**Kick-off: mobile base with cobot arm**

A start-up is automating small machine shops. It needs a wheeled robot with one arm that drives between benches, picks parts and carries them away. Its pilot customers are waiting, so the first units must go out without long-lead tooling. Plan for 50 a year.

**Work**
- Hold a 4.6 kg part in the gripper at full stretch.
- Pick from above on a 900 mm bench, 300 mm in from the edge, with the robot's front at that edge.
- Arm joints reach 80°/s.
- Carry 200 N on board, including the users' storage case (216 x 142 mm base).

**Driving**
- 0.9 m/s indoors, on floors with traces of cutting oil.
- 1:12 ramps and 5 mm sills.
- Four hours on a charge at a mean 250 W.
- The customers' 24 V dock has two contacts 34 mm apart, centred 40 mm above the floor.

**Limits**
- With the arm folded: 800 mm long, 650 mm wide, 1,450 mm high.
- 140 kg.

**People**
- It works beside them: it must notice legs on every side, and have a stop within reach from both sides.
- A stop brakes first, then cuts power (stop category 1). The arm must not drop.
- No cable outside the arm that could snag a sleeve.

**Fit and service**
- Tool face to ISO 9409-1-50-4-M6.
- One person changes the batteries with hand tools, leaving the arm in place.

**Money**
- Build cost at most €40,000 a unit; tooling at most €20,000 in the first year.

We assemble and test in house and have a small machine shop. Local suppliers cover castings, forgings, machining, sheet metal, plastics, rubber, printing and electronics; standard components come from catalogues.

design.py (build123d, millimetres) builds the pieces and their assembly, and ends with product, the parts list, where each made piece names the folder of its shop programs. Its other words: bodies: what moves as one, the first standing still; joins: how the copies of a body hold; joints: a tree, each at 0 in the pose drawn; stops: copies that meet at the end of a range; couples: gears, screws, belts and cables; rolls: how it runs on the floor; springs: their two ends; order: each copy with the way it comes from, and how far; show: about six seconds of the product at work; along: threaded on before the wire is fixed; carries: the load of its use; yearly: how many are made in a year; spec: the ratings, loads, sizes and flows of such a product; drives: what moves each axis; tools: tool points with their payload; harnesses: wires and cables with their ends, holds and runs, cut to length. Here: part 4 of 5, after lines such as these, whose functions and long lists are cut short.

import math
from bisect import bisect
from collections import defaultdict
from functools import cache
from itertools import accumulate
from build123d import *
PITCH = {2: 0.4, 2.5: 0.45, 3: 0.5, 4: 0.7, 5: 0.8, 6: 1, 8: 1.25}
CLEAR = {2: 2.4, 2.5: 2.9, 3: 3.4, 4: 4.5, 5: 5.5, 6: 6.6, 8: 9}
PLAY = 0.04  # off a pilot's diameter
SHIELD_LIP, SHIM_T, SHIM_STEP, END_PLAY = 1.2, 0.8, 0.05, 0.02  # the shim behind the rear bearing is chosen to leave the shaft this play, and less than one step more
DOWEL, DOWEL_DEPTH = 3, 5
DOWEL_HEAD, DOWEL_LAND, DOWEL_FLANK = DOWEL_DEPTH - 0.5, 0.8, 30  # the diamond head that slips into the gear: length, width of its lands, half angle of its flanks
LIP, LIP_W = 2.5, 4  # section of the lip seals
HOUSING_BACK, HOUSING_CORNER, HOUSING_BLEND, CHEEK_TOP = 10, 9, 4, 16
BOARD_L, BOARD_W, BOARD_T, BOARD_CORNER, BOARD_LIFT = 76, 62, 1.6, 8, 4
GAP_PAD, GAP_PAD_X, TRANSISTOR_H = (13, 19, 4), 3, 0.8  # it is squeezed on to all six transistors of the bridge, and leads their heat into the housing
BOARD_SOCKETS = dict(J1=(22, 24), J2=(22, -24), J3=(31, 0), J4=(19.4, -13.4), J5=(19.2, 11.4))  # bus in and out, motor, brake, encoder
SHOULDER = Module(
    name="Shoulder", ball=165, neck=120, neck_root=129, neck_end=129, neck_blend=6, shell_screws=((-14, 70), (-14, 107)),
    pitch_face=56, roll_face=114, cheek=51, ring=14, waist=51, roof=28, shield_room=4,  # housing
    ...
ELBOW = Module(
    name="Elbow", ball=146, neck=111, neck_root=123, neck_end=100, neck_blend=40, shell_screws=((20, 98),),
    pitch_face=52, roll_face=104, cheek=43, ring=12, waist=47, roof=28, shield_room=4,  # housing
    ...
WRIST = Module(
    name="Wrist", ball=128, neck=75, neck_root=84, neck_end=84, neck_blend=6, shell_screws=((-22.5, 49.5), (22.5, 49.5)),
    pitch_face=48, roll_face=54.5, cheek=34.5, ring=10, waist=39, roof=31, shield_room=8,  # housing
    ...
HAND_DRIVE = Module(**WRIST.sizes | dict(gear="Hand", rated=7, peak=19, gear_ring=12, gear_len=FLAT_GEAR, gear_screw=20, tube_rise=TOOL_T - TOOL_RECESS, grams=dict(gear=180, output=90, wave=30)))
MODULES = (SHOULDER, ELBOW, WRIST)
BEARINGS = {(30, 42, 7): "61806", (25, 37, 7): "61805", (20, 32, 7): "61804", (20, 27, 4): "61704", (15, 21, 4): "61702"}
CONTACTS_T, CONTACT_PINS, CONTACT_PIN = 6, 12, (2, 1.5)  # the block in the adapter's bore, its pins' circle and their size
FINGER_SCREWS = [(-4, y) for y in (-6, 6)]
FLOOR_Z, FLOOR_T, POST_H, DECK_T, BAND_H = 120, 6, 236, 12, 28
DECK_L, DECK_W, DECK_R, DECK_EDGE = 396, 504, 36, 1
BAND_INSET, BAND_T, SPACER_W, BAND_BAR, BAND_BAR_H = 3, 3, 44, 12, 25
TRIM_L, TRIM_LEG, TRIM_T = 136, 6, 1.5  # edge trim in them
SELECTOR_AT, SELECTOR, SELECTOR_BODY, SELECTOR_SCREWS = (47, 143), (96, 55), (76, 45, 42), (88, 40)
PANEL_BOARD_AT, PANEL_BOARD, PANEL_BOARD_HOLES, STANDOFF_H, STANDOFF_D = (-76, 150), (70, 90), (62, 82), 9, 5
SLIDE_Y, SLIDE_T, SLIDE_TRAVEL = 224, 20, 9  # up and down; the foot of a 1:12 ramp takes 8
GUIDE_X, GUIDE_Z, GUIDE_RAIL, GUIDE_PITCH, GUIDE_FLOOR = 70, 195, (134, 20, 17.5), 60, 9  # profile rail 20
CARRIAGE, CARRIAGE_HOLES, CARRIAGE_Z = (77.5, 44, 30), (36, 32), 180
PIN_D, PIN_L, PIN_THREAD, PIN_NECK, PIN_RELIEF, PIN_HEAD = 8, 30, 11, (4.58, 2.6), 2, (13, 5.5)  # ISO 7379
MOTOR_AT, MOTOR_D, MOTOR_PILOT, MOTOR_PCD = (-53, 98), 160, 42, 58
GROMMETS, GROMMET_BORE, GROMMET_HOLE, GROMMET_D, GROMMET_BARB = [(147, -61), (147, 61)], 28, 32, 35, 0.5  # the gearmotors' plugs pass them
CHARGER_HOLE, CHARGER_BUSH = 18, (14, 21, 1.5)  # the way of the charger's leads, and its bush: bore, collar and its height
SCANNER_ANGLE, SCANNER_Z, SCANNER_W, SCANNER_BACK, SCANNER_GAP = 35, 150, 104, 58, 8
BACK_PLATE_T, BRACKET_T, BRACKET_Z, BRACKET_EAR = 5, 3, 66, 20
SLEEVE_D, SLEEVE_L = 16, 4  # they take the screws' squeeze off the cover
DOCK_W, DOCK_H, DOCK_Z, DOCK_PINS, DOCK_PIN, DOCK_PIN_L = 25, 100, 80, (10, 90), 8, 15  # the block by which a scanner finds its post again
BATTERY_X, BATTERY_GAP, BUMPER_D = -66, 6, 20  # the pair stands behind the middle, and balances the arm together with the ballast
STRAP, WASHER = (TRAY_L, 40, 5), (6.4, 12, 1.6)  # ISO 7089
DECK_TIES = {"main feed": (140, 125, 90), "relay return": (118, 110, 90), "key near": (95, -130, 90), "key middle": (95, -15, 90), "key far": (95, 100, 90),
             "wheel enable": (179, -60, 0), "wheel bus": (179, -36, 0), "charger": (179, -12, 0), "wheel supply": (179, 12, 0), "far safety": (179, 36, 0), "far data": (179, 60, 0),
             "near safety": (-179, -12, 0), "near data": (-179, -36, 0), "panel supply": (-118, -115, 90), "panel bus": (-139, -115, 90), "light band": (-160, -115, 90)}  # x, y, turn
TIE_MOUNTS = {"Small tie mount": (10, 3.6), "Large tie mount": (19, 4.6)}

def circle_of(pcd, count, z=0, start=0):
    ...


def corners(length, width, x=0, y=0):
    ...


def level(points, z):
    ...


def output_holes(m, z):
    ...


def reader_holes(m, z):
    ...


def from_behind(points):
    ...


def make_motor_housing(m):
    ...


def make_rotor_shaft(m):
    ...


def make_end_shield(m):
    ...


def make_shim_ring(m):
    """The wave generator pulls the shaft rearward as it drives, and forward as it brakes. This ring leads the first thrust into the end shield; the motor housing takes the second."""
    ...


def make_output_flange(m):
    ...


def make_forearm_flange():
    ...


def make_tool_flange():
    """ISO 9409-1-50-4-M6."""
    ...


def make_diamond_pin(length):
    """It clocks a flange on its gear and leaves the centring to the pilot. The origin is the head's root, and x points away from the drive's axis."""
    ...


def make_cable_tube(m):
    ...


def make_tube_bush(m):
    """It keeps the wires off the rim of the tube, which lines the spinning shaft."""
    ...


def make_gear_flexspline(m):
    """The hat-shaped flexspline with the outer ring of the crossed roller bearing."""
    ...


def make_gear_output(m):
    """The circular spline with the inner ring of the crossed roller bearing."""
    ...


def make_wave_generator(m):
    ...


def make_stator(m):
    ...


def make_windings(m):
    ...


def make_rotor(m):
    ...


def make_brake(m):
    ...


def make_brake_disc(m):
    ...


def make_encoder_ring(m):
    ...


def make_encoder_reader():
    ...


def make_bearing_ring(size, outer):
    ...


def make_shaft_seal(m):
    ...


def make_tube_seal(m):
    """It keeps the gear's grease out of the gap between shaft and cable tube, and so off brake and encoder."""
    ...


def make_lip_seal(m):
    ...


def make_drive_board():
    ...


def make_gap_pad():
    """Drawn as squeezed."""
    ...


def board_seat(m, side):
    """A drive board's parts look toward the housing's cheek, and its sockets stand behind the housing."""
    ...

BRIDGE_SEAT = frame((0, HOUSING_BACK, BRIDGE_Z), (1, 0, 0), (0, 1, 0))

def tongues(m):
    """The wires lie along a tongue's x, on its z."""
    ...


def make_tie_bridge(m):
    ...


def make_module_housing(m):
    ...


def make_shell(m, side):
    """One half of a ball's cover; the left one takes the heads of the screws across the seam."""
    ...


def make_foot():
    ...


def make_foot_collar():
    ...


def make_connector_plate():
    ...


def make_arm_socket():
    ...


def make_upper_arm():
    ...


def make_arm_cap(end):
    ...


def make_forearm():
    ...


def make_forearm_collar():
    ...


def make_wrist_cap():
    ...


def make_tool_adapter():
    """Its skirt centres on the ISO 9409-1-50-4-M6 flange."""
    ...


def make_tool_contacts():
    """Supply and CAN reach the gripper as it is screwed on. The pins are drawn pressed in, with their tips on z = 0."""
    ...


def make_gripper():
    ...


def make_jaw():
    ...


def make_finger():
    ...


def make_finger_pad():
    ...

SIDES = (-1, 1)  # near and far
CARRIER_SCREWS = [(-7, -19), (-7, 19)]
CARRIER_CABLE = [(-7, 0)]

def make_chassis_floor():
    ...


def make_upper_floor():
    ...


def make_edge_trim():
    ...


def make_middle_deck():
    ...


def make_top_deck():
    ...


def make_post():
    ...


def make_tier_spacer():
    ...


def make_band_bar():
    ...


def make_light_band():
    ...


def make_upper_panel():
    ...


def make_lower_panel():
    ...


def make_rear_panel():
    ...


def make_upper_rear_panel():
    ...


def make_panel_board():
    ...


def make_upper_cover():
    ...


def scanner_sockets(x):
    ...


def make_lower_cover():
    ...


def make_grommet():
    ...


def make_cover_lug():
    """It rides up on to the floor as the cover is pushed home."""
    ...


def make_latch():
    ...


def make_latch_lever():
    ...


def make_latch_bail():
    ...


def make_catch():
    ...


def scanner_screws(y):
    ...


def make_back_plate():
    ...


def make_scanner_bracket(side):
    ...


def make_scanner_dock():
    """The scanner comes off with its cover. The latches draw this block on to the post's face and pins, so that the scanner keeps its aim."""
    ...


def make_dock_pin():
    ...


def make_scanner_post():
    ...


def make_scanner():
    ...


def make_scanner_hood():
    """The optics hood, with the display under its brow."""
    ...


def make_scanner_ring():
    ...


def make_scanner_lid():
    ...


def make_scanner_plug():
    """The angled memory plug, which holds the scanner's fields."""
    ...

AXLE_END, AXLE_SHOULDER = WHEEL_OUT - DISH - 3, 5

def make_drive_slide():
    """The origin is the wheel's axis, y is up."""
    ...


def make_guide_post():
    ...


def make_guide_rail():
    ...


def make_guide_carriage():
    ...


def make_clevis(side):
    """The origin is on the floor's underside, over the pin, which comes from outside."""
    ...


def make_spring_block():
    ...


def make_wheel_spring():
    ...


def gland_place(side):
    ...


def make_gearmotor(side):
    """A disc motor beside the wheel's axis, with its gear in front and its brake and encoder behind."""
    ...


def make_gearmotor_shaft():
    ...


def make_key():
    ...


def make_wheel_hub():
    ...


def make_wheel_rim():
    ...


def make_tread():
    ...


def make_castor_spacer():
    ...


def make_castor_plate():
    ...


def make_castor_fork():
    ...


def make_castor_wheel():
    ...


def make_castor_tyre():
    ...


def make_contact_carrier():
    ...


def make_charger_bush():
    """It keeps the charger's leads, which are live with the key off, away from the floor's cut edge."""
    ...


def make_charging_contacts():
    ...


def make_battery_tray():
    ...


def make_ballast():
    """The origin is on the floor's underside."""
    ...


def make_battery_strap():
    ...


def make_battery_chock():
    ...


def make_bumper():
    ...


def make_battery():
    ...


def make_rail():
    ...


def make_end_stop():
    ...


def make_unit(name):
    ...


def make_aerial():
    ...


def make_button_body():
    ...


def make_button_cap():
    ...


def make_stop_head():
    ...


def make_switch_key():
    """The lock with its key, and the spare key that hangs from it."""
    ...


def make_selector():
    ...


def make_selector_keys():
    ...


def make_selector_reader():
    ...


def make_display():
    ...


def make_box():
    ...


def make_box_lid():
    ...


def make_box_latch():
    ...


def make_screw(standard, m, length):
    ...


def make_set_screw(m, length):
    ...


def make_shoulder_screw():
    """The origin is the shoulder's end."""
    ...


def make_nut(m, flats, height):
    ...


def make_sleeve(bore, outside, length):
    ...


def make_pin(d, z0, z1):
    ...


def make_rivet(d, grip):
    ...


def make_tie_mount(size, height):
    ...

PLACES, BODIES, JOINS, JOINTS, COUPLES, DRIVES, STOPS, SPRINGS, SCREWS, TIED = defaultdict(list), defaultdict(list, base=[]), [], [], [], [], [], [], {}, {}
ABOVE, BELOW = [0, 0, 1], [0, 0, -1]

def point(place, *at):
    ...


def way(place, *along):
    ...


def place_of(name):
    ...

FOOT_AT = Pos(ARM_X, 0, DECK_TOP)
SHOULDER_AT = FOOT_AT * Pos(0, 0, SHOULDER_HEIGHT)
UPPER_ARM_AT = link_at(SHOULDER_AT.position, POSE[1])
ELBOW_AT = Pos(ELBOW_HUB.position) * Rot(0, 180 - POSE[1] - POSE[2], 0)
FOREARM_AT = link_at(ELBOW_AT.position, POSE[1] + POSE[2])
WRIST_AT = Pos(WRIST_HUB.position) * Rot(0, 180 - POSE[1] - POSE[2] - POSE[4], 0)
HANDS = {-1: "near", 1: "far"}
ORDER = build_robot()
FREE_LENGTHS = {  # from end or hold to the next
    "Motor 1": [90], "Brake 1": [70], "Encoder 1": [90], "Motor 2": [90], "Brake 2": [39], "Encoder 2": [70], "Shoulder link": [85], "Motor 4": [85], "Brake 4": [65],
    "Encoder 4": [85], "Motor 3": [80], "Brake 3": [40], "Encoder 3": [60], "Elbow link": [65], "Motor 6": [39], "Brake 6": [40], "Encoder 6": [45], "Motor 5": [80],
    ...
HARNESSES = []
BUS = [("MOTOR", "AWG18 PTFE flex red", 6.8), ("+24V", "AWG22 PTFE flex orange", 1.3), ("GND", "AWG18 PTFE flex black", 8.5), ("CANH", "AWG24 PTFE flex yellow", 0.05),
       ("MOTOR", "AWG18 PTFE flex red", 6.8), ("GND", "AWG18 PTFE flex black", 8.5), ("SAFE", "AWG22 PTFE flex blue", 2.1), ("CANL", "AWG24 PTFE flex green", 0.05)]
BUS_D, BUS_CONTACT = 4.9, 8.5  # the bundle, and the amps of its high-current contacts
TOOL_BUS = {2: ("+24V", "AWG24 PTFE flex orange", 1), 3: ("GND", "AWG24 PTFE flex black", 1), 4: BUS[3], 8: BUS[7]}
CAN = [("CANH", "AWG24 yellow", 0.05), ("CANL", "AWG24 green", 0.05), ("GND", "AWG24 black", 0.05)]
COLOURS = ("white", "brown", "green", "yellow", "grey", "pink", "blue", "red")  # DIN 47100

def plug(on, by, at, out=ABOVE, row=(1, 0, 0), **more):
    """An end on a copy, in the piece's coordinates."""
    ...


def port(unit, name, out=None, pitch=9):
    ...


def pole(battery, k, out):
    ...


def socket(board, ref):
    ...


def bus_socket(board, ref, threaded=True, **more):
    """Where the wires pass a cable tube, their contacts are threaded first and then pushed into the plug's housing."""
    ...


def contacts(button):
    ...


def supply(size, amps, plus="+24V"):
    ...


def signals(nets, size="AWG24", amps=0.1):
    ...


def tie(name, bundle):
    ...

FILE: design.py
def tree(name, after, ends, runs, wires=(), holds=None, bundle=0, cover=None, **more):
    """runs: ends, holds and points in turn. A name that is no end and no hold is a tie round a bundle of that size."""
    holds, lengths, laid = holds or {}, iter(FREE_LENGTHS.get(name, ())), []
    for run in runs:
        via = []
        for stop in run[:-1]:
            via += [stop, next(lengths, 0)] if isinstance(stop, str) else [list(stop)]
        via.append(run[-1])
        holds |= {stop: tie(stop, bundle) for stop in run if isinstance(stop, str) and stop not in ends and stop not in holds}
        laid.append({"via": via, "cover": cover} if cover else via)
    HARNESSES.append({"name": name, "after": after, "ends": ends, "holds": holds, "runs": laid, "wires": list(wires), **more})


def pin_to_pin(cores, start="a", end="b", first=1):
    return [[net, f"{start}.{first + k}", f"{end}.{k + 1}", size, amps] for k, (net, size, amps) in enumerate(cores)]


def lead(name, after, start, end, cores, via=(), **more):
    tree(name, after, {"a": start, "b": end}, [["a", *via, "b"]], pin_to_pin(cores), **more)


def cable(name, after, start, end, kind, d, via=(), **more):
    lead(name, after, start, end, [], via, bundle=d, cables=[{"kind": kind, "d": d, "from": "a", "to": "b", **more}])


def wire_module(m, place, pitch, roll, phase_wire):
    last, at = f"Drive board-{max(pitch, roll)}", lambda *p: point(place, *p)
    for number, axis, side in ((1, roll, -1), (2, pitch, 1)):
        motor, brake = f"{m.name} windings-{number}", f"{m.name} brake-{number}"
        seat, reader, brake_y = place_of(motor), f"Encoder reader-{2 * MODULES.index(m) + number}", 3.5 - m.brake_d / 2
        before = lambda ref, height: point(place * board_seat(m, side), BOARD_SOCKETS[ref][0] - 3, BOARD_SOCKETS[ref][1], height)
        lead(f"Motor {axis}", last, plug(motor, "lead", (m.lead_x, 0, m.shield_end + 0.3), BELOW, (0, 1, 0), pitch=1.9), socket(axis, "J3"),
             signals("U V W", phase_wire, m.phase_amps), [at(0, HOUSING_BACK + 4, m.lead_x - 3) if side > 0 else point(seat, m.lead_x + 1, 2, m.brake_end - 4)])
        lead(f"Brake {axis}", last, plug(brake, "lead", (0, brake_y, m.brake_end), BELOW, pitch=1.2), socket(axis, "J4"),
             signals("BRAKE+ BRAKE", "AWG26 PTFE", 0.35), [point(seat, 4, brake_y + 1, m.brake_end - 8), before("J4", 18)], cover="twisted")
        lead(f"Encoder {axis}", last, plug(reader, "lead", (0, 0, -5), BELOW, (0, 1, 0), pitch=1), socket(axis, "J5"),
             signals("+3V3 GND SCK MISO MOSI CS CELL", "AWG28 PTFE", 0.05), [before("J5", 18)], cover="twisted")
    lead(f"{m.name} link", last, bus_socket(roll, "J2", False), bus_socket(pitch, "J1", False), BUS, [at(0, 0.21 * m.ball, BOARD_SOCKETS["J2"][1])])


def pitch_tube(m, place):
    """From the pitch drive's board over the tie bridge and through its tube."""
    rear = -m.pitch_face - m.tube_end
    return [point(place, 6, 32, 12), "bridge", point(place, 0, rear - 4, 0), point(place, 0, 1 - m.pitch_face - m.tube_top, 0)]


def roll_tube(m, place):
    rear = -m.roll_face - m.tube_end
    return ["bridge", point(place, 0, 0, rear), point(place, 0, 0, rear - 20), point(place, 0, 0, -m.roll_face - m.tube_top)]


def bridge_tie(m, place, drive, bundle=BUS_D):
    """The hold on the module's side of a joint: the wires twist between it and the link's tie, along the tube, and not at their contacts."""
    tongue = place * BRIDGE_SEAT * tongues(m)[drive]
    return {"bridge": {"tie": f"{m.name} tie bridge-1", "at": point(tongue, 7, 0, bundle / 2 + 0.1), "along": way(tongue, 1, 0, 0)}}


def plug_pair(link, x, z, first, second):
    """Where two modules part. It lies inside the link, and is drawn out through the hub under the cap."""
    return [plug(link, "Micro-Fit 2x4", (x, 0, z), (sense, 0, 0), (0, 1, 0), mates=other, amps=BUS_CONTACT) for sense, other in ((-1, second + ".a"), (1, first + ".b"))]


def wire_arm():
    """CANH and CANL are twisted as a pair, and laid up with the other wires."""
    for m, place, pitch, roll, size in ((SHOULDER, SHOULDER_AT, 2, 1, "AWG16"), (ELBOW, ELBOW_AT, 3, 4, "AWG20"), (WRIST, WRIST_AT, 5, 6, "AWG22")):
        wire_module(m, place, pitch, roll, size + " PTFE")
    upper, fore = ([point(link, x, 0, z) for x, z in points] for link, points in ((UPPER_ARM_AT, ((70, 108), (175, 85))), (FOREARM_AT, ((152, 8), (158, 44), (190, 66)))))
    laid = dict(bundle=BUS_D, cover="twisted")
    lead("Foot bus", "Cap screw M4x20-1", plug("Arm socket-1", "pluggable 5.08 8", (0, 0, 10)), bus_socket(1, "J1"), BUS,
         [point(FOOT_AT, 25, 0, 55), point(FOOT_AT, 40, 0, 78), "foot", point(FOOT_AT, 6, 0, 90), *roll_tube(SHOULDER, SHOULDER_AT)[::-1]], holds=bridge_tie(SHOULDER, SHOULDER_AT, "roll"), **laid)
    to_elbow, from_shoulder = plug_pair("Upper arm-1", 266, 108, "Upper arm bus", "Elbow bus")
    lead("Upper arm bus", "@upper arm", bus_socket(2, "J2"), to_elbow, BUS, [*pitch_tube(SHOULDER, SHOULDER_AT), "shoulder hub", *upper], holds=bridge_tie(SHOULDER, SHOULDER_AT, "pitch"), **laid)
    lead("Elbow bus", "@elbow module", from_shoulder, bus_socket(3, "J2"), BUS, ["elbow hub", *pitch_tube(ELBOW, ELBOW_AT)[::-1]], holds=bridge_tie(ELBOW, ELBOW_AT, "pitch"), **laid)
    to_wrist, from_elbow = plug_pair("Forearm-1", 240, 90, "Forearm bus", "Wrist bus")
    lead("Forearm bus", TIED["forearm root"][0], bus_socket(4, "J1"), to_wrist | {"after": "@wrist module"}, BUS, [*roll_tube(ELBOW, ELBOW_AT), fore[0], "forearm root", *fore[1:]],
         holds=bridge_tie(ELBOW, ELBOW_AT, "roll"), **laid)
    lead("Wrist bus", "@wrist module", from_elbow, bus_socket(5, "J2"), BUS, ["wrist hub", *pitch_tube(WRIST, WRIST_AT)[::-1]], holds=bridge_tie(WRIST, WRIST_AT, "pitch"), **laid)
    tool = plug("Tool contacts-1", "lead", (0, 0, -CONTACT_PIN[1] - CONTACTS_T), BELOW, pitch=1.1)
    tree("Gripper bus", "Tool contacts-1", {"a": bus_socket(6, "J1"), "b": tool}, [["a", point(WRIST_AT, -10, 30, 10), *roll_tube(HAND_DRIVE, WRIST_AT), "b"]],
         [[net, f"a.{pin}", f"b.{k}", size, amps] for k, (pin, (net, size, amps)) in enumerate(TOOL_BUS.items(), 1)], bridge_tie(WRIST, WRIST_AT, "roll", 2.5), cover="twisted")


def front_riser(name):
    """From the lower tier over its tie and up through the front window."""
    y = DECK_TIES[name][1]
    return [(205, y, 330), name, (152, y, 385)]


def wire_supply():
    east, west, north = (1, 0, 0), (-1, 0, 0), (0, 1, 0)
    heavy = lambda net, colour="red": [(net, f"10 mm2 flex {colour}", 30)]
    lead("Battery link", "Battery strap-1", pole(1, 1, west), pole(2, 0, west), heavy("+12V"), [(BATTERY_X, -65, 310)])
    lead("Battery plus", "Battery strap-1", pole(1, 0, north), port("Main fuse", "feed", east), heavy("BATTERY"), [(95, 116, 292), (135, 116, 240), (138, 118, 172)])
    lead("Fuse link", "Battery strap-1", port("Main fuse", "load", west), port("Isolator", "feed", north), heavy("FUSED"), [(16, 122, 172), (50, 126, 192)])
    lead("Main feed", "@upper tier", port("Isolator", "load", north), port("Fuse block", "plus", east), heavy("+24V"),
         [(106, 174, 205), (124, 172, 290), (140, 160, 346), "main feed", (136, 74, 366), (134, 66, 415), (112, 64, 446)], bundle=6.2)
    lead("Main return", "@upper tier", pole(2, 1, west), port("Fuse block", "minus", west), heavy("GND", "black"), [(-160, 68, 318), (-143, 58, 385), (-128, 62, 436)])
    ends = {"contacts": plug("Charging contacts-1", "lead", (*CARRIER_CABLE[0], 0), row=north, pitch=5), "fuse": port("Main fuse", "charge"), "returns": port("Fuse block", "charge")}
    tree("Charger", "@upper tier", ends,
         [["contacts", (233, 0, 122), (236, 20, 146), "charger low", (238, 84, 150), "fork"], ["fork", (200, 70, 262), (125, 130, 262), (80, 142, 215), "fuse"],
          ["fork", (238, 20, 270), *front_riser("charger"), (136, -4, 455), (80, 26, 492), "returns"]],
         [["CHARGE", "contacts.1", "fuse.1", "4 mm2 red", 15], ["GND", "contacts.2", "returns.1", "4 mm2 black", 15]], {"fork": {"at": [238, 70, 210], "along": ABOVE}}, bundle=9, cover="braid")
    lead("Key switch", "@near panel 1", contacts("Key switch-1"), port("Isolator", "key"), signals("KEY KEY_ON", "0.5 mm2", 0.3), ["key near", "key middle", "key far", (125, 145, 310)], bundle=3.5, cover="twisted")
    lead("Relay return", "@upper tier", port("Isolator", "minus"), port("Fuse block", "relay"), [("GND", "0.5 mm2 black", 0.3)],
         [(150, 168, 280), (122, 140, 345), "relay return", (122, 62, 366), (122, 48, 440), (80, 48, 490)], bundle=1.8)
    poles = lambda stage: [(f"MOTOR{stage}", "2.5 mm2 red", 13.6), (f"WHEELS{stage}", "4 mm2 red", 17)]
    lead("Drives' feed", "Fuse block-1", port("Fuse block", "drives"), port("First contactor", "feed"), poles("_0"), [(4, 10, 515), (-8, -26, 532)])
    lead("Contactor link", "Fuse block-1", port("First contactor", "load"), port("Second contactor", "feed"), poles("_1"), [(-34, -100, 530)])
    ends = {"load": port("Second contactor", "load"), "returns": port("Fuse block", "returns"), "chopper": port("Brake chopper", "feed")}
    tree("Chopper feed", TIED["near scanner top"][0], ends, [["load", "fork"], ["returns", "fork"], ["fork", "feed rear", "feed front", (205, -40, 590), "chopper"]],
         [*pin_to_pin(poles(""), "load", "chopper"), *[["GND", f"returns.{k + 1}", f"chopper.{k + 3}", size.replace("red", "black"), amps] for k, (_, size, amps) in enumerate(poles(""))]],
         {"fork": {"at": [-55, -25, 580], "along": ABOVE}}, bundle=9.6, cover="ties")
    ends = {"chopper": port("Brake chopper", "arm"), "safe": port("Safety controller", "arm"), "bus": port("Computer", "arm"), "arm": plug("Arm socket-1", "pluggable 5.08 8", (0, 0, -10), BELOW)}
    sources = ("chopper.1", "safe.1", "chopper.3", "bus.1", "chopper.2", "chopper.4", "safe.2", "bus.2")
    tree("Arm feed", "@arm", ends,
         [["chopper", "fork"], ["safe", (50, -5, 555), (150, 25, 535), "fork"], ["bus", (90, 105, 530), (165, 55, 535), "fork"], ["fork", "arm socket", (115, 20, 595), "arm"]],
         [[net, start, f"arm.{k + 1}", size, amps] for k, (start, (net, size, amps)) in enumerate(zip(sources, BUS))], {"fork": {"at": [190, 35, 590], "along": ABOVE}}, bundle=BUS_D, cover="twisted")
    lead("Wheel supply", "@upper tier", port("Wheel controller", "power"), port("Brake chopper", "wheels"), supply("4 mm2", 17, "WHEELS"), [*front_riser("wheel supply"), (160, 6, 480), (195, 0, 508)], bundle=8)
    lead("Wheel enable", "@upper tier", port("Wheel controller", "enable"), port("Safety controller", "wheels"), signals("+24V GND SAFE", "0.75 mm2", 1),
         [*front_riser("wheel enable"), (140, -68, 480), (95, -102, 552)], bundle=4.6)


def wire_controls():
    tier, panel = "@upper tier", "@near panel 2"
    for side, hand in HANDS.items():
        gland, scanner, cover = gland_place(side), f"Scanner-{SIDES.index(side) + 1}", f"@cover {SIDES.index(side) + 1}"
        loop = [(x, side * y, z) for x, y, z in ((45, 120, 78), (95, 98, 62), (140, 68, 90), (152, 61, 124))]
        tree(f"Gearmotor {hand}", "Battery strap-1", {"a": plug(f"Gearmotor {hand}-1", "lead", point(gland), way(gland), ABOVE, pitch=1.5), "b": port("Wheel controller", hand)},
             [["a", *loop, f"{hand} motor", (150, side * 60, 215), (175, side * 58, 245), "b"]], pin_to_pin(signals("U V W", "AWG16 flex", 8) + signals("BRAKE+ BRAKE-", "AWG22 flex", 0.4)), bundle=8, cover="braid",
             cables=[{"kind": "4x0.14 screened cable", "d": 4, "from": "a", "to": "b", "cores": [[net, str(k), str(k), COLOURS[k - 6], 0.1] for k, net in enumerate(("+5V", "GND", "A", "B"), 6)]}])
        safety, data = (plug(scanner, by, point(place), (-1, 0, 0), ABOVE) for by, place in zip(("M12 8", "M12 4"), scanner_sockets(-SCANNER_BACK - 2)))
        turned = lambda *points: [(side * x, side * y, z) for x, y, z in points]  # the slack lets the cover come off far enough for a hand to unplug them
        y = side * DECK_TIES[f"{hand} safety"][1]
        over = [(125, -20, 540), (88, -50, 566)] if side > 0 else [(-135, -55, 590), "near scanner top", (50, -72, 600)]
        cable(f"Scanner {hand}", cover, safety, port("Safety controller", hand, pitch=4), "8x0.25 cable", 6,
              [*turned((205, 95, 225), (250, 60, 262), (215, y, 335)), f"{hand} safety", *turned((150, y, 385), (146, y - 4, 430)), *over],
              cores=[[net, str(k + 1), str(k + 1), COLOURS[k], 0.35] for k, net in enumerate("WARN +24V ZONE1 ZONE2 OSSD1 OSSD2 GND EARTH".split())])
        y = side * DECK_TIES[f"{hand} data"][1]
        over = [(140, 90, 520), (95, 155, 565)] if side > 0 else [(-135, 20, 520), (-90, 95, 565)]
        cable(f"Scan data {hand}", cover, data, port("Computer", hand), "Cat6 cable", 5.5,
              [*turned((185, 100, 190), (175, 105, 250), (222, 80, 300), (208, y, 342)), f"{hand} data", *turned((150, y, 385), (148, y, 440)), *over])
    for unit, name, rise in (("First contactor", "first", (5, -60, 545)), ("Second contactor", "second", (-20, -76, 565))):
        lead(unit + " coil", "Fuse block-1", port("Safety controller", name), port(unit, "coil"), signals("A1 A2 MIRROR1 MIRROR2", "0.5 mm2", 0.15), [rise])
    lead("Computer supply", "Computer-1", port("Fuse block", "computer"), port("Computer", "power"), supply("0.5 mm2", 1.5), [(0, 90, 505)], cover="twisted")
    lead("Safety supply", "Computer-1", port("Fuse block", "safety"), port("Safety controller", "power"), signals("CONTROLS GND +24V BRAKES", "0.75 mm2", 3), [(34, 45, 525), (44, -5, 548)], cover="twisted")
    cable("Safety data", "Computer-1", port("Computer", "safety"), port("Safety controller", "data"), "Cat6 cable", 5.5, [(40, 85, 570), (62, 5, 580)])
    cable("Radio", "Radio-1", port("Computer", "radio"), port("Radio", "data"), "USB cable", 4, [(-100, 155, 545), (-195, 100, 520)], amps=0.4)
    cable("Aerial", "Aerial nut-1", plug("Aerial-1", "lead", (0, 0, 16)), port("Radio", "aerial"), "coax", 2.8, [(-238, -20, 490)])
    lead("Wheel bus", tier, port("Wheel controller", "bus"), port("Computer", "wheels"), CAN, [*front_riser("wheel bus"), (140, -10, 490), (100, 90, 515)], bundle=3.2, cover="twisted")
    lead("Panel bus", tier, port("Computer", "panel"), socket("panel", "J2"), CAN, [(-65, 90, 510), (-128, -30, 460), (-138, -68, 375), "panel bus", (-115, -170, 270)], bundle=3.2, cover="twisted")
    lead("Panel supply", tier, port("Fuse block", "panel"), socket("panel", "J1"), supply("0.5 mm2", 0.6, "+24V_IN"),
         [(-80, 10, 478), (-115, -50, 445), (-124, -68, 375), "panel supply"], bundle=3.5, cover="twisted")
    lead("Light band", "@near panel 1", plug("Light band-1", "lead", (BAND_INSET + BAND_T - DECK_L / 2, -62, BAND_H - 2.2), (1, 0, 0), (0, 1, 0), pitch=2), socket("panel", "J4"),
         signals("+24V LIGHT", "AWG24 PTFE", 0.42), [(-172, -62, 400), (-158, -66, 372), "light band"], bundle=2.4)
    lead("Display", "Panel board-1", socket("panel", "J3"), plug("Display-1", "Dupont 4", (-36, 14, -8), BELOW, (0, 1, 0)), signals("GND +3V3 SDA SCL", "AWG26"), [(-28, -190, 320)])
    keys = {f"key{k + 1}": contacts(f"Push button-{k + 1}") for k in range(4)}
    tree("Lower buttons", "Panel board-1", {"a": socket("panel", "J5"), **keys}, [["a", "fork"], *[["fork", key] for key in keys]],
         [wire for k, key in enumerate(keys) for wire in pin_to_pin(signals(f"KEY{k + 1} GND", "AWG26"), "a", key, 2 * k + 1)], {"fork": {"at": [-30, -170, 262], "along": [1, 0, 0]}})
    keys = {"reset": contacts("Push button-5"), "release": contacts("Push button-6")}
    tree("Upper buttons", panel, {"a": port("Safety controller", "buttons"), **keys}, [["a", "fork"], *[["fork", key] for key in keys]],
         [wire for k, key in enumerate(keys) for wire in pin_to_pin(signals(f"TEST{k} {key.upper()}"), "a", key, 2 * k + 1)], {"fork": {"at": [72, -145, 600], "along": [0, 1, 0]}})
    lead("Stop button", panel, contacts("Stop button-1"), port("Safety controller", "stop"), signals("TEST0 STOP0 TEST1 STOP1", "0.5 mm2"), [(14, -135, 592)], cover="sleeve")
    lead("Far stop button", "@far panel 2", contacts("Stop button-2"), port("Safety controller", "far_stop"), signals("TEST0 STOP2 TEST1 STOP3", "0.5 mm2"),
         ["far stop", (15, -20, 604), (22, -78, 572)], bundle=4.7, cover="sleeve")
    lead("Mode selector", panel, plug("Mode selector-1", "pluggable 3.81 4", (0, 0, -SELECTOR_BODY[2]), BELOW), port("Safety controller", "mode"), signals("+24V GND MODE0 MODE1"), [(48, -120, 558)])


wire_arm()
wire_supply()
wire_controls()

# ---- The list of pieces
ALUMINIUM, SHEET, CASTING, STEEL = "aluminium 6061-T6", "aluminium 5052-H32", "aluminium A356", "mild steel S235"
GREY, YELLOW, BLACK = "#c3c9cf paint", "#fbb900 paint", "#26252d paint"


def made(material, finish, *names):
    return {name: {"folder": name.lower().replace(" ", "_"), "material": material, "finish": finish} for name in names}


def bought(what, material, finish, grams, threads=()):
    return {"bought": what, "material": material, "finish": finish, "grams": grams, **({"threads": threads} if threads else {})}


def threads(places, m, depth, male=False, pitch=None):
    places = [p if isinstance(p, Location) else Pos(p) for p in places]
    return [{"male": male, "d": m, "pitch": pitch or PITCH[m], "from": point(p), "to": point(p, 0, 0, -depth)} for p in places]


def gear_pieces(m):
    own, grams = lambda piece: f"{m.gear} {piece}", m.grams
    gear = f"strain wave reducer, hat unit {m.size} with crossed roller bearing, {m.gear_len} long, {m.ratio} to 1, {m.rated} N m average, {m.peak} N m peak"
    return {
        **made("stainless steel 304", "stainless steel", own("cable tube")),
        own("flexspline"): bought(gear, "alloy steel", "grey steel", grams["gear"]),
        own("circular spline"): bought(gear, "bearing steel", "bright steel", grams["output"], threads(output_holes(m, m.top), m.screw, 9)),
        own("wave generator"): bought(gear, "alloy steel", "bright steel", grams["wave"]),
    }


def module_pieces(m):
    own, grams = lambda piece: f"{m.name} {piece}", m.grams
    motor = f"frameless torque motor {m.stator_d} x {m.stack}, bore {m.rotor_bore}, {m.torque} N m, 24 V {m.amps} A"
    brake = f"spring-applied hollow-shaft brake {m.brake_torque} N m, 24 V, {m.brake_d} x {m.brake_len}"
    return {
        **made(ALUMINIUM, "aluminium", *map(own, ("housing", "motor housing", "end shield", "output flange"))),
        **made("steel C45", "bright steel", own("rotor shaft")),
        **made("PA12", GREY, own("shell left"), own("shell right")),
        **made("PA12", YELLOW, own("cap")),
        **made("PA12", "white plastic", own("tie bridge")),
        **gear_pieces(m),
        own("stator"): bought(motor, "laminated silicon steel", "steel", grams["stack"]),
        own("windings"): bought(motor, "copper, potted", "copper", grams["windings"]),
        own("rotor"): bought(motor, "steel ring with neodymium magnets", "nickel", grams["rotor"]),
        own("brake"): bought(brake, STEEL, "zinc steel", grams["brake"], threads(from_behind(reader_holes(m, m.brake_end)), 2, 4)),
        own("brake disc"): bought(brake, "steel hub with linings", "black", grams["disc"]),
        own("encoder ring"): bought(f"magnetic encoder ring {m.code_d}, bore {m.tail}, absolute 18 bit", "stainless steel", "dark grey", round(m.code_d / 3.3)),
        own("shaft seal"): bought(f"rotary shaft seal {m.front[0]} x {m.seal[0]} x {m.seal[1]}, NBR", "rubber NBR", "black rubber", 2),
        own("tube seal"): bought(f"rotary shaft seal {m.tube_d} x {m.tube_seal[0]} x {m.tube_seal[1]}, NBR", "rubber NBR", "black rubber", 2),
        own("shim ring"): bought(f"steel shim ring {m.shim[0]} x {m.shim[1]} x {SHIM_T}, from a set in steps of {SHIM_STEP}, for an end play of {END_PLAY} to {END_PLAY + SHIM_STEP:g}",
                                 "steel", "bright steel", grams["shim"]),
        own("tube bush"): bought(f"nylon edge bush for tube {m.tube_d} x {m.tube_wall}", "PA6", "white plastic", 0.5),
        own("lip seal"): bought(f"light lip seal {m.gear_d} x {m.gear_d + 2 * LIP:g} x {LIP_W}, NBR", "rubber NBR", "black rubber", 4),
    }


GRIPPER_NAME = "parallel gripper with servo motor, ball screw, brake, controller and CAN terminator, 24 V 1 A, 68 mm, 200 N"
SCANNER_NAME = "safety laser scanner 275 degrees, 5.5 m, 24 V 8 W, with range data on Ethernet and memory plug"
CASTOR_NAME = "swivel castor, top plate 60 x 60, 75 x 25 rubber, 60 kg"
BUTTON_NAME, STOP_NAME = "panel push button 22 mm, momentary, flush, 1 NO, 24 V", "compact emergency stop button 22 mm, 30 mm head, twist release, 2 NC"
KEY_NAME, SELECTOR_NAME = "compact key switch 22 mm, 2 positions, maintained, 1 NO, with two keys", "operating mode selector with key reader, 96 x 55, 24 V 2 W"
LATCH_NAME, BOX_NAME = "toggle latch 70 x 22 with raised catch plate, stainless, 500 N", "storage case 216 x 142 x 151 with lid and latch"
UNIT_NAMES = {
    "Main fuse": ("two-way bolt-down fuse holder 32 V: main 40 A, charger 20 A", "black plastic", 95),
    "Isolator": ("battery isolator relay 24 V 100 A with fused key circuit", "black plastic", 300),
    "Wheel controller": ("two-axis servo controller 24 V, 2 x 25 A peak, CANopen, with logic supply, safe torque off and brake outputs", "aluminium", 550),
    "Brake chopper": ("two-channel brake chopper with resistors, on at 30 V, 2 x 400 W for 1 s", "aluminium", 520),
    "Fuse block": ("blade fuse block 32 V with return bar: arm 15 A, wheels 20 A, brakes 5 A, 4 x 3 A", "black plastic", 300),
    "Computer": ("fanless computer 24 V 30 W with motion control, three terminated CAN ports, three Ethernet ports and inertial sensor", "aluminium", 1500),
    "Radio": ("WLAN radio module, USB, 5 V 2 W", "grey plastic", 150),
    "First contactor": ("two-pole safety contactor 32 A, coil 24 V 3 W, with mirror contact and rail clip", "grey plastic", 450),
    "Second contactor": ("two-pole safety contactor 32 A, coil 24 V 3 W, with mirror contact and rail clip", "grey plastic", 450),
    "Safety controller": ("configurable safety controller 24 V 8 W, with two-channel relay output 6 A and rail clip", "#fbb900 plastic", 450),
}
BARREL_THREAD = threads([(0, 0, 0)], 22, 16, True, 1)

PIECES = {
    **made(CASTING, GREY, "Foot", "Upper arm", "Forearm"),
    **made(ALUMINIUM, GREY, "Foot collar", "Forearm collar"),
    **made(ALUMINIUM, "aluminium", "Forearm flange", "Tool flange", "Tool adapter", "Post", "Guide post", "Scanner post", "Scanner dock", "Tier spacer", "Band bar", "Spring block", "Wheel rim"),
    **made(ALUMINIUM, "#1d1d22 anodised aluminium", "Finger", "Middle deck", "Top deck", "Drive slide", "Clevis near", "Clevis far", "Contact carrier"),
    **made(ALUMINIUM, "#2c3a6e anodised aluminium", "Castor spacer"),
    **made(SHEET, "aluminium", "Upper floor"),
    **made(SHEET, BLACK, "Lower panel", "Upper panel", "Rear panel", "Upper rear panel"),
    **made(STEEL, "zinc steel", "Chassis floor", "Ballast", "Battery tray", "Battery strap", "Battery chock", "Scanner plate", "Scanner bracket left", "Scanner bracket right", "Connector plate"),
    **made("steel C45", "zinc steel", "Wheel hub"),
    **made("spring steel", "blackened steel", "Wheel spring"),
    **made("rubber NBR", "black rubber", "Finger pad"),
    **made("rubber NBR", "#8a4634 rubber", "Tread"),
    **made("ABS", "#fbb900 plastic", "Lower cover", "Upper cover", "Cover lug"),
    **made("FR4", "green", "Drive board", "Panel board"),
    **{name: piece for m in MODULES for name, piece in module_pieces(m).items()},
    **gear_pieces(HAND_DRIVE),
    **{f"Bearing {name} {ring} ring": bought(f"thin section ball bearing {name}, {d} x {outside} x {width}", "bearing steel", "bright steel", round((outside ** 2 - d ** 2) * width / 480))
       for (d, outside, width), name in BEARINGS.items() for ring in ("outer", "inner")},
    "Encoder reader": bought("magnetic encoder reader, absolute, with a turn counter that runs on a backup cell, SPI, 3.3 V, with leads", "epoxy", "black plastic", 3),
    "Arm socket": bought("feed-through header 5.08, 8 poles, 12 A", "PA6", "green plastic", 25),
    "Gripper": bought(GRIPPER_NAME, "aluminium", "#77716a anodised aluminium", 1320),
    "Gripper jaw": bought(GRIPPER_NAME, "alloy steel", "blackened steel", 40, threads(level(FINGER_SCREWS, 0), 4, 8)),
    **{piece: entry for hand in HANDS.values() for name in [f"brushless disc gear motor 24 V 200 W, 20 to 1, 12 N m, with encoder and 8 N m brake with hand release, {hand} side"] for piece, entry in (
        (f"Gearmotor {hand}", bought(name, "aluminium", "#d4d6da paint", 4600, threads(circle_of(MOTOR_PCD, 4, -SLIDE_T, 45), 6, 13))),
        (f"Gearmotor {hand} shaft", bought(name, "alloy steel", "bright steel", 190, threads([(0, 0, AXLE_END - 0.5)], 6, 15.5))))},
    "Wheel key": bought("parallel key DIN6885 A 5 x 5 x 25, steel C45", "steel C45", "bright steel", 5),
    "Axle washer": bought("large washer DIN 440, 6.6 x 22 x 2", "steel", "zinc steel", 5),
    "Stop screw": bought("shoulder screw 8 x 30, M6, ISO 7379, 12.9", "alloy steel 12.9", "bright steel", 19, threads([(0, 0, -PIN_NECK[1])], 6, PIN_THREAD - PIN_NECK[1], True)),
    "Guide rail": bought("profile rail 20, {} long".format(*GUIDE_RAIL), "bearing steel", "ground steel", 296),
    "Guide carriage": bought("ball carriage for profile rail 20, standard, 17.8 kN, 200 N m", "bearing steel", "ground steel", 300, threads(level(corners(*CARRIAGE_HOLES), CARRIAGE[2]), 5, 6)),
    "Dock pin": bought(f"hardened locating pin {DOCK_PIN} x {2 * DOCK_PIN_L}, e7, with tapered nose", "alloy steel", "ground steel", 11),
    "Cover sleeve": bought(f"aluminium round spacer M6 x {SLEEVE_L}, plain, outside {SLEEVE_D}", "aluminium", "aluminium", 1.8),

    "Tool contacts": bought("spring contact block, 4 poles, 3 A, with potted leads", "PA6", "black plastic", 5),
    "Castor plate": bought(CASTOR_NAME, "zinc steel", "zinc steel", 130),
    "Castor fork": bought(CASTOR_NAME, "zinc steel", "zinc steel", 170),
    "Castor wheel": bought(CASTOR_NAME, "PP", "#2b2b33 plastic", 35),
    "Castor tyre": bought(CASTOR_NAME, "rubber", "#66686a rubber", 55),
    "Scanner": bought(SCANNER_NAME, "aluminium", YELLOW, 1100, threads([Pos(-SCANNER_BACK - SCANNER_GAP, 0, BRACKET_Z) * p for p in scanner_screws(SCANNER_W / 2)], 5, 10)),
    "Scanner hood": bought(SCANNER_NAME, "PC", "#101012 plastic", 250),
    "Scanner ring": bought(SCANNER_NAME, "aluminium", YELLOW, 70),
    "Scanner lid": bought(SCANNER_NAME, "aluminium", "#6f7480 paint", 60),
    "Scanner plug": bought(SCANNER_NAME, "zinc", "nickel", 20),
    "Charging contacts": bought("charging contact block, two poles, 30 V 15 A, with blocking diode", "PA6", "#d98a1c plastic", 180, threads(level(CARRIER_SCREWS, 0), 6, 18)),
    "Battery": bought("lithium iron phosphate battery 12.8 V 50 Ah, with battery management for two in series, M6 terminals, with a grip at each end", "ABS", "dark grey plastic", 5000),
    **{name: bought(what, "aluminium" if finish == "aluminium" else "PA6", finish, grams) for name, (what, finish, grams) in UNIT_NAMES.items()},
    "Mounting rail": bought("top-hat rail EN 60715 35 x 7.5 x 200", "steel", "zinc steel", 70),
    "End stop": bought("end stop for top-hat rail 35, with spring clip, 9.5 wide", "PA6", "grey plastic", 9),
    "Edge trim": bought(f"edge trim with steel clip core for plate {FLOOR_T}, {TRIM_L} long", "PVC", "black plastic", 8),
    "Grommet": bought(f"nylon snap-in cable grommet for a {GROMMET_HOLE} mm hole, bore {GROMMET_BORE}, {FLOOR_T} mm panel", "PA6", "black plastic", 1),
    "Charger bush": bought(f"ribbed nylon push-in cable bush for an {CHARGER_HOLE} mm hole, bore {CHARGER_BUSH[0]}, {FLOOR_T} long", "PA6", "black plastic", 1),
    "Gap pad": bought("soft self-adhesive thermal gap pad {} x {} x {}".format(*GAP_PAD), "silicone", "grey rubber", 1.5),
    "Aerial": bought("WLAN dome aerial with M12 stud and lead", "ABS", "#3a4050 plastic", 25, threads([(0, 0, 16)], 12, 16, True, 1)),
    "Aerial nut": bought("panel nut M12 x 1", "brass", "nickel", 2, threads([(0, 0, 3)], 12, 3, pitch=1)),
    "Light band": bought("LED strip 24 V 10 W in silicone, 26 wide, self-adhesive", "silicone", "white plastic", 110),
    "Push button": bought(BUTTON_NAME, "stainless steel", "stainless steel", 35, BARREL_THREAD),
    "Push button cap": bought(BUTTON_NAME, "PC", "#6c707c plastic", 2),
    "Stop button": bought(STOP_NAME, "PA6", "black plastic", 30, BARREL_THREAD),
    "Stop button head": bought(STOP_NAME, "PA6", "#f03a30 plastic", 9),
    "Key switch": bought(KEY_NAME, "stainless steel", "stainless steel", 45, BARREL_THREAD),
    "Key switch key": bought(KEY_NAME, "brass", "nickel", 25),
    "Button nut": bought("panel nut M22 x 1", "brass", "nickel", 5, threads([(0, 0, 4)], 22, 4, pitch=1)),
    "Mode selector": bought(SELECTOR_NAME, "PC", "#dcdde0 plastic", 170, threads(from_behind(level(corners(*SELECTOR_SCREWS), 0)), 3, 6.5)),
    "Mode selector keys": bought(SELECTOR_NAME, "PC", "#1f2c3a plastic", 6),
    "Mode selector reader": bought(SELECTOR_NAME, "PC", "#fbb900 plastic", 4),
    "Display": bought("LCD module with I2C backpack, 20 x 4, 99 x 61, 3.3 V", "glass", "#5d7470 plastic", 72),
    "Latch": bought(LATCH_NAME, "stainless steel", "stainless steel", 15),
    "Latch lever": bought(LATCH_NAME, "stainless steel", "stainless steel", 19),
    "Latch bail": bought(LATCH_NAME, "stainless steel", "stainless steel", 4),
    "Latch catch": bought(LATCH_NAME, "stainless steel", "stainless steel", 8),
    "Box": bought(BOX_NAME, "PP", "#33353c plastic", 420),
    "Box lid": bought(BOX_NAME, "PP", "#33353c plastic", 110),
    "Box latch": bought(BOX_NAME, "PP", "#d5d8dc plastic", 12),
    **{name: bought(f"self-adhesive saddle for a cable tie, {size} square", "PA6", "white plastic", size / 20) for name, (size, _) in TIE_MOUNTS.items()},
    "Board spacer": bought(f"aluminium round spacer M2.5 x {BOARD_LIFT}, plain, outside 5", "aluminium", "aluminium", 0.15),
    "Weld standoff": bought("tapped stud for stud welding, M3, 5 x 9", SHEET, "aluminium", 0.3, threads([(0, 0, STANDOFF_H)], 3, STANDOFF_H)),
    "Latch rivet": {"bought": "RIVET 3x4.5"},
    "Battery rod": {"bought": "ROD M6x200"},
    "Battery bumper": {"bought": f"FOOT {BUMPER_D}x{BATTERY_GAP}"},
    "Washer M6": {"bought": "ISO7089 M6"},
    "Nut M6": {"bought": "ISO4032 M6"},
    "Set screw M6x6": {"bought": "ISO4026 M6x6", "finish": "blackened steel"},
    **{f"Dowel pin {DOWEL}x{length}": bought(f"hardened diamond locating pin {DOWEL} m6 x {length}, head {DOWEL - PLAY:g} x {DOWEL_HEAD}", "alloy steel", "ground steel", grams)
       for length, grams in ((12, 0.6), (14, 0.7))},
    "Dowel pin 6x16": {"bought": "ISO2338 6x16"},
    **{name: {"bought": f"{standard} {name.split()[-1]}", "finish": "blackened steel" if standard in ("ISO4762", "ISO10642") else "zinc steel"} for name, (standard, _, _) in SCREWS.items()},
}


def copies(name, piece):
    return [place * piece for place in PLACES[name]]


def screws(name):
    return copies(name, make_screw(*SCREWS[name]))


if __name__ == "__main__":
    assembly = Compound(children=[
        *copies("Chassis floor", make_chassis_floor()),  # Chassis floor
        *copies("Post", make_post()),  # Post
        *copies("Scanner post", make_scanner_post()),  # Scanner post
        *copies("Dock pin", make_dock_pin()),  # Dock pin
        *copies("Grommet", make_grommet()),  # Grommet
        *copies("Guide post", make_guide_post()),  # Guide post
        *copies("Guide rail", make_guide_rail()),  # Guide rail
        *copies("Guide carriage", make_guide_carriage()),  # Guide carriage
        *copies("Clevis near", make_clevis(-1)),  # Clevis near
        *copies("Spring block", make_spring_block()),  # Spring block
        *copies("Wheel spring", make_wheel_spring()),  # Wheel spring
        *copies("Drive slide", make_drive_slide()),  # Drive slide
        *copies("Gearmotor near", make_gearmotor(-1)),  # Gearmotor near
        *copies("Gearmotor near shaft", make_gearmotor_shaft()),  # Gearmotor near shaft
        *copies("Wheel key", make_key()),  # Wheel key
        *copies("Wheel hub", make_wheel_hub()),  # Wheel hub
        *copies("Axle washer", make_sleeve(6.6, 22, 2)),  # Axle washer
        *copies("Stop screw", make_shoulder_screw()),  # Stop screw
        *copies("Clevis far", make_clevis(1)),  # Clevis far
        *copies("Gearmotor far", make_gearmotor(1)),  # Gearmotor far
        *copies("Gearmotor far shaft", make_gearmotor_shaft()),  # Gearmotor far shaft
        *copies("Castor spacer", make_castor_spacer()),  # Castor spacer
        *copies("Castor plate", make_castor_plate()),  # Castor plate
        *copies("Castor fork", make_castor_fork()),  # Castor fork
        *copies("Castor wheel", make_castor_wheel()),  # Castor wheel
        *copies("Castor tyre", make_castor_tyre()),  # Castor tyre
        *copies("Contact carrier", make_contact_carrier()),  # Contact carrier
        *copies("Charging contacts", make_charging_contacts()),  # Charging contacts
        *copies("Charger bush", make_charger_bush()),  # Charger bush
        *copies("Main fuse", make_unit("Main fuse")),  # Main fuse
        *copies("Isolator", make_unit("Isolator")),  # Isolator
        *copies("Wheel controller", make_unit("Wheel controller")),  # Wheel controller
        *copies("Large tie mount", make_tie_mount(*TIE_MOUNTS["Large tie mount"])),  # Large tie mount
        *copies("Ballast", make_ballast()),  # Ballast
        *copies("Battery tray", make_battery_tray()),  # Battery tray
        *copies("Battery", make_battery()),  # Battery
        *copies("Battery bumper", make_bumper()),  # Battery bumper
        *copies("Battery chock", make_battery_chock()),  # Battery chock
        *copies("Washer M6", make_sleeve(*WASHER)),  # Washer M6
        *copies("Battery rod", make_pin(6, -200, 0)),  # Battery rod
        *copies("Battery strap", make_battery_strap()),  # Battery strap
        *copies("Nut M6", make_nut(6, 10, 5.2)),  # Nut M6
        *copies("Middle deck", make_middle_deck()),  # Middle deck
        *copies("Band bar", make_band_bar()),  # Band bar
        *copies("Tier spacer", make_tier_spacer()),  # Tier spacer
        *copies("Light band", make_light_band()),  # Light band
        *copies("Lower panel", make_lower_panel()),  # Lower panel
        *copies("Weld standoff", make_sleeve(3, STANDOFF_D, STANDOFF_H)),  # Weld standoff
        *copies("Push button", make_button_body()),  # Push button
        *copies("Push button cap", make_button_cap()),  # Push button cap
        *copies("Button nut", make_nut(22, 25, 4)),  # Button nut
        *copies("Key switch", make_button_body()),  # Key switch
        *copies("Key switch key", make_switch_key()),  # Key switch key
        *copies("Display", make_display()),  # Display
        *copies("Panel board", make_panel_board()),  # Panel board
        *copies("Rear panel", make_rear_panel()),  # Rear panel
        *copies("Upper floor", make_upper_floor()),  # Upper floor
        *copies("Mounting rail", make_rail()),  # Mounting rail
        *copies("End stop", make_end_stop()),  # End stop
        *copies("Second contactor", make_unit("Second contactor")),  # Second contactor
        *copies("First contactor", make_unit("First contactor")),  # First contactor
        *copies("Safety controller", make_unit("Safety controller")),  # Safety controller
        *copies("Fuse block", make_unit("Fuse block")),  # Fuse block
        *copies("Computer", make_unit("Computer")),  # Computer
        *copies("Brake chopper", make_unit("Brake chopper")),  # Brake chopper
        *copies("Radio", make_unit("Radio")),  # Radio
        *copies("Edge trim", make_edge_trim()),  # Edge trim
        *copies("Aerial", make_aerial()),  # Aerial
        *copies("Aerial nut", make_nut(12, 15, 3)),  # Aerial nut
        *copies("Upper panel", make_upper_panel()),  # Upper panel
        *copies("Stop button", make_button_body()),  # Stop button
        *copies("Stop button head", make_stop_head()),  # Stop button head
        *copies("Mode selector", make_selector()),  # Mode selector
        *copies("Mode selector keys", make_selector_keys()),  # Mode selector keys
        *copies("Mode selector reader", make_selector_reader()),  # Mode selector reader
        *copies("Upper rear panel", make_upper_rear_panel()),  # Upper rear panel
        *copies("Top deck", make_top_deck()),  # Top deck
        *copies("Shoulder housing", make_module_housing(SHOULDER)),  # Shoulder housing
        *copies("Shoulder motor housing", make_motor_housing(SHOULDER)),  # Shoulder motor housing
        *copies("Shoulder shaft seal", make_shaft_seal(SHOULDER)),  # Shoulder shaft seal
        *copies("Bearing 61806 outer ring", make_bearing_ring((30, 42, 7), True)),  # Bearing 61806 outer ring
        *copies("Bearing 61806 inner ring", make_bearing_ring((30, 42, 7), False)),  # Bearing 61806 inner ring
        *copies("Shoulder stator", make_stator(SHOULDER)),  # Shoulder stator
        *copies("Shoulder windings", make_windings(SHOULDER)),  # Shoulder windings
        *copies("Shoulder rotor shaft", make_rotor_shaft(SHOULDER)),  # Shoulder rotor shaft
        *copies("Shoulder rotor", make_rotor(SHOULDER)),  # Shoulder rotor
        *copies("Bearing 61805 outer ring", make_bearing_ring((25, 37, 7), True)),  # Bearing 61805 outer ring
        *copies("Bearing 61805 inner ring", make_bearing_ring((25, 37, 7), False)),  # Bearing 61805 inner ring
        *copies("Shoulder shim ring", make_shim_ring(SHOULDER)),  # Shoulder shim ring
        *copies("Shoulder end shield", make_end_shield(SHOULDER)),  # Shoulder end shield
        *copies("Shoulder brake", make_brake(SHOULDER)),  # Shoulder brake
        *copies("Shoulder brake disc", make_brake_disc(SHOULDER)),  # Shoulder brake disc
        *copies("Shoulder encoder ring", make_encoder_ring(SHOULDER)),  # Shoulder encoder ring
        *copies("Encoder reader", make_encoder_reader()),  # Encoder reader
        *copies("Shoulder flexspline", make_gear_flexspline(SHOULDER)),  # Shoulder flexspline
        *copies("Shoulder circular spline", make_gear_output(SHOULDER)),  # Shoulder circular spline
        *copies("Shoulder wave generator", make_wave_generator(SHOULDER)),  # Shoulder wave generator
        *copies("Shoulder tube seal", make_tube_seal(SHOULDER)),  # Shoulder tube seal
        *copies("Dowel pin 3x14", make_diamond_pin(14)),  # Dowel pin 3x14
        *copies("Shoulder output flange", make_output_flange(SHOULDER)),  # Shoulder output flange
        *copies("Shoulder cable tube", make_cable_tube(SHOULDER)),  # Shoulder cable tube
        *copies("Shoulder tube bush", make_tube_bush(SHOULDER)),  # Shoulder tube bush
        *copies("Shoulder tie bridge", make_tie_bridge(SHOULDER)),  # Shoulder tie bridge
        *copies("Board spacer", make_sleeve(2.7, 5, BOARD_LIFT)),  # Board spacer
        *copies("Gap pad", make_gap_pad()),  # Gap pad
        *copies("Drive board", make_drive_board()),  # Drive board
        *copies("Foot", make_foot()),  # Foot
        *copies("Foot collar", make_foot_collar()),  # Foot collar
        *copies("Set screw M6x6", make_set_screw(6, 6)),  # Set screw M6x6
        *copies("Shoulder lip seal", make_lip_seal(SHOULDER)),  # Shoulder lip seal
        *copies("Small tie mount", make_tie_mount(*TIE_MOUNTS["Small tie mount"])),  # Small tie mount
        *copies("Connector plate", make_connector_plate()),  # Connector plate
        *copies("Arm socket", make_arm_socket()),  # Arm socket
        *copies("Upper arm", make_upper_arm()),  # Upper arm
        *copies("Elbow lip seal", make_lip_seal(ELBOW)),  # Elbow lip seal
        *copies("Elbow housing", make_module_housing(ELBOW)),  # Elbow housing
        *copies("Elbow motor housing", make_motor_housing(ELBOW)),  # Elbow motor housing
        *copies("Elbow shaft seal", make_shaft_seal(ELBOW)),  # Elbow shaft seal
        *copies("Elbow stator", make_stator(ELBOW)),  # Elbow stator
        *copies("Elbow windings", make_windings(ELBOW)),  # Elbow windings
        *copies("Elbow rotor shaft", make_rotor_shaft(ELBOW)),  # Elbow rotor shaft
        *copies("Elbow rotor", make_rotor(ELBOW)),  # Elbow rotor
        *copies("Bearing 61804 outer ring", make_bearing_ring((20, 32, 7), True)),  # Bearing 61804 outer ring
        *copies("Bearing 61804 inner ring", make_bearing_ring((20, 32, 7), False)),  # Bearing 61804 inner ring
        *copies("Elbow shim ring", make_shim_ring(ELBOW)),  # Elbow shim ring
        *copies("Elbow end shield", make_end_shield(ELBOW)),  # Elbow end shield
        *copies("Elbow brake", make_brake(ELBOW)),  # Elbow brake
        *copies("Elbow brake disc", make_brake_disc(ELBOW)),  # Elbow brake disc
        *copies("Elbow encoder ring", make_encoder_ring(ELBOW)),  # Elbow encoder ring
        *copies("Elbow flexspline", make_gear_flexspline(ELBOW)),  # Elbow flexspline
        *copies("Elbow circular spline", make_gear_output(ELBOW)),  # Elbow circular spline
        *copies("Elbow wave generator", make_wave_generator(ELBOW)),  # Elbow wave generator
        *copies("Elbow tube seal", make_tube_seal(ELBOW)),  # Elbow tube seal
        *copies("Forearm flange", make_forearm_flange()),  # Forearm flange
        *copies("Elbow cable tube", make_cable_tube(ELBOW)),  # Elbow cable tube
        *copies("Elbow tube bush", make_tube_bush(ELBOW)),  # Elbow tube bush
        *copies("Elbow output flange", make_output_flange(ELBOW)),  # Elbow output flange
        *copies("Elbow tie bridge", make_tie_bridge(ELBOW)),  # Elbow tie bridge
        *copies("Forearm", make_forearm()),  # Forearm
        *copies("Forearm collar", make_forearm_collar()),  # Forearm collar
        *copies("Wrist lip seal", make_lip_seal(WRIST)),  # Wrist lip seal
        *copies("Wrist housing", make_module_housing(WRIST)),  # Wrist housing
        *copies("Wrist motor housing", make_motor_housing(WRIST)),  # Wrist motor housing
        *copies("Wrist shaft seal", make_shaft_seal(WRIST)),  # Wrist shaft seal
        *copies("Bearing 61704 outer ring", make_bearing_ring((20, 27, 4), True)),  # Bearing 61704 outer ring
        *copies("Bearing 61704 inner ring", make_bearing_ring((20, 27, 4), False)),  # Bearing 61704 inner ring
        *copies("Wrist stator", make_stator(WRIST)),  # Wrist stator
        *copies("Wrist windings", make_windings(WRIST)),  # Wrist windings
        *copies("Wrist rotor shaft", make_rotor_shaft(WRIST)),  # Wrist rotor shaft
        *copies("Wrist rotor", make_rotor(WRIST)),  # Wrist rotor
        *copies("Bearing 61702 outer ring", make_bearing_ring((15, 21, 4), True)),  # Bearing 61702 outer ring
        *copies("Bearing 61702 inner ring", make_bearing_ring((15, 21, 4), False)),  # Bearing 61702 inner ring
        *copies("Wrist shim ring", make_shim_ring(WRIST)),  # Wrist shim ring
        *copies("Wrist end shield", make_end_shield(WRIST)),  # Wrist end shield
        *copies("Wrist brake", make_brake(WRIST)),  # Wrist brake
        *copies("Wrist brake disc", make_brake_disc(WRIST)),  # Wrist brake disc
        *copies("Wrist encoder ring", make_encoder_ring(WRIST)),  # Wrist encoder ring
        *copies("Hand flexspline", make_gear_flexspline(HAND_DRIVE)),  # Hand flexspline
        *copies("Hand circular spline", make_gear_output(HAND_DRIVE)),  # Hand circular spline
        *copies("Hand wave generator", make_wave_generator(HAND_DRIVE)),  # Hand wave generator
        *copies("Wrist tube seal", make_tube_seal(WRIST)),  # Wrist tube seal
        *copies("Dowel pin 3x12", make_diamond_pin(12)),  # Dowel pin 3x12
        *copies("Tool flange", make_tool_flange()),  # Tool flange
        *copies("Hand cable tube", make_cable_tube(HAND_DRIVE)),  # Hand cable tube
        *copies("Wrist tube bush", make_tube_bush(WRIST)),  # Wrist tube bush
        *copies("Wrist flexspline", make_gear_flexspline(WRIST)),  # Wrist flexspline
        *copies("Wrist circular spline", make_gear_output(WRIST)),  # Wrist circular spline
        *copies("Wrist wave generator", make_wave_generator(WRIST)),  # Wrist wave generator
        *copies("Wrist output flange", make_output_flange(WRIST)),  # Wrist output flange
        *copies("Wrist cable tube", make_cable_tube(WRIST)),  # Wrist cable tube
        *copies("Wrist tie bridge", make_tie_bridge(WRIST)),  # Wrist tie bridge
        *copies("Dowel pin 6x16", make_pin(6, 0, 16)),  # Dowel pin 6x16
        *copies("Tool adapter", make_tool_adapter()),  # Tool adapter
        *copies("Tool contacts", make_tool_contacts()),  # Tool contacts
        *copies("Gripper", make_gripper()),  # Gripper
        *copies("Gripper jaw", make_jaw()),  # Gripper jaw
        *copies("Finger", make_finger()),  # Finger
        *copies("Finger pad", make_finger_pad()),  # Finger pad
        *copies("Shoulder shell right", make_shell(SHOULDER, 1)),  # Shoulder shell right
        *copies("Shoulder shell left", make_shell(SHOULDER, -1)),  # Shoulder shell left
        *copies("Elbow shell right", make_shell(ELBOW, 1)),  # Elbow shell right
        *copies("Elbow shell left", make_shell(ELBOW, -1)),  # Elbow shell left
        *copies("Wrist shell right", make_shell(WRIST, 1)),  # Wrist shell right
        *copies("Wrist shell left", make_shell(WRIST, -1)),  # Wrist shell left
        *copies("Shoulder cap", make_arm_cap(0)),  # Shoulder cap
        *copies("Elbow cap", make_arm_cap(1)),  # Elbow cap
        *copies("Wrist cap", make_wrist_cap()),  # Wrist cap
        *copies("Upper cover", make_upper_cover()),  # Upper cover
        *copies("Cover lug", make_cover_lug()),  # Cover lug
        *copies("Latch", make_latch()),  # Latch
        *copies("Latch lever", make_latch_lever()),  # Latch lever
        *copies("Latch bail", make_latch_bail()),  # Latch bail
        *copies("Latch catch", make_catch()),  # Latch catch
        *copies("Latch rivet", make_rivet(3, 4.5)),  # Latch rivet
        *copies("Lower cover", make_lower_cover()),  # Lower cover
        *copies("Scanner dock", make_scanner_dock()),  # Scanner dock
        *copies("Cover sleeve", make_sleeve(CLEAR[6], SLEEVE_D - PLAY, SLEEVE_L)),  # Cover sleeve
        *copies("Scanner plate", make_back_plate()),  # Scanner plate
        *copies("Scanner bracket left", make_scanner_bracket(1)),  # Scanner bracket left
        *copies("Scanner bracket right", make_scanner_bracket(-1)),  # Scanner bracket right
        *copies("Scanner", make_scanner()),  # Scanner
        *copies("Scanner hood", make_scanner_hood()),  # Scanner hood
        *copies("Scanner ring", make_scanner_ring()),  # Scanner ring
        *copies("Scanner lid", make_scanner_lid()),  # Scanner lid
        *copies("Scanner plug", make_scanner_plug()),  # Scanner plug
        *copies("Wheel rim", make_wheel_rim()),  # Wheel rim
        *copies("Tread", make_tread()),  # Tread
        *copies("Box", make_box()),  # Box
        *copies("Box lid", make_box_lid()),  # Box lid
        *copies("Box latch", make_box_latch()),  # Box latch
        *screws("Countersunk screw M4x10"),  # Countersunk screw M4x10
        *screws("Countersunk screw M6x20"),  # Countersunk screw M6x20
        *screws("Countersunk screw M8x30"),  # Countersunk screw M8x30
        *screws("Cap screw M2x5"),  # Cap screw M2x5
        *screws("Cap screw M2x8"),  # Cap screw M2x8
        *screws("Cap screw M2x12"),  # Cap screw M2x12
        *screws("Cap screw M2.5x6"),  # Cap screw M2.5x6
        *screws("Cap screw M2.5x8"),  # Cap screw M2.5x8
        *screws("Cap screw M2.5x10"),  # Cap screw M2.5x10
        *screws("Cap screw M2.5x16"),  # Cap screw M2.5x16
        *screws("Cap screw M3x6"),  # Cap screw M3x6
        *screws("Cap screw M3x12"),  # Cap screw M3x12
        *screws("Cap screw M3x16"),  # Cap screw M3x16
        *screws("Cap screw M3x20"),  # Cap screw M3x20
        *screws("Cap screw M3x25"),  # Cap screw M3x25
        *screws("Cap screw M3x30"),  # Cap screw M3x30
        *screws("Cap screw M4x16"),  # Cap screw M4x16
        *screws("Cap screw M4x18"),  # Cap screw M4x18
        *screws("Cap screw M4x20"),  # Cap screw M4x20
        *screws("Cap screw M4x35"),  # Cap screw M4x35
        *screws("Cap screw M4x40"),  # Cap screw M4x40
        *screws("Cap screw M5x8"),  # Cap screw M5x8
        *screws("Cap screw M5x20"),  # Cap screw M5x20
        *screws("Cap screw M6x12"),  # Cap screw M6x12
        *screws("Cap screw M6x16"),  # Cap screw M6x16
        *screws("Cap screw M6x30"),  # Cap screw M6x30
        *screws("Cap screw M6x55"),  # Cap screw M6x55
        *screws("Cap screw M6x80"),  # Cap screw M6x80
        *screws("Cap screw M8x12"),  # Cap screw M8x12
        *screws("Cap screw M8x20"),  # Cap screw M8x20
        *screws("Cap screw M8x25"),  # Cap screw M8x25
        *screws("Cap screw M8x30"),  # Cap screw M8x30
        *screws("Cap screw M8x45"),  # Cap screw M8x45
        *screws("Button screw M3x8"),  # Button screw M3x8
        *screws("Button screw M4x8"),  # Button screw M4x8
        *screws("Button screw M4x12"),  # Button screw M4x12
        *screws("Button screw M4x35"),  # Button screw M4x35
        *screws("Button screw M5x10"),  # Button screw M5x10
        *screws("Button screw M5x25"),  # Button screw M5x25
        *screws("Button screw M6x30"),  # Button screw M6x30
        *screws("Tapping screw 2.9x9.5"),  # Tapping screw 2.9x9.5
    ])
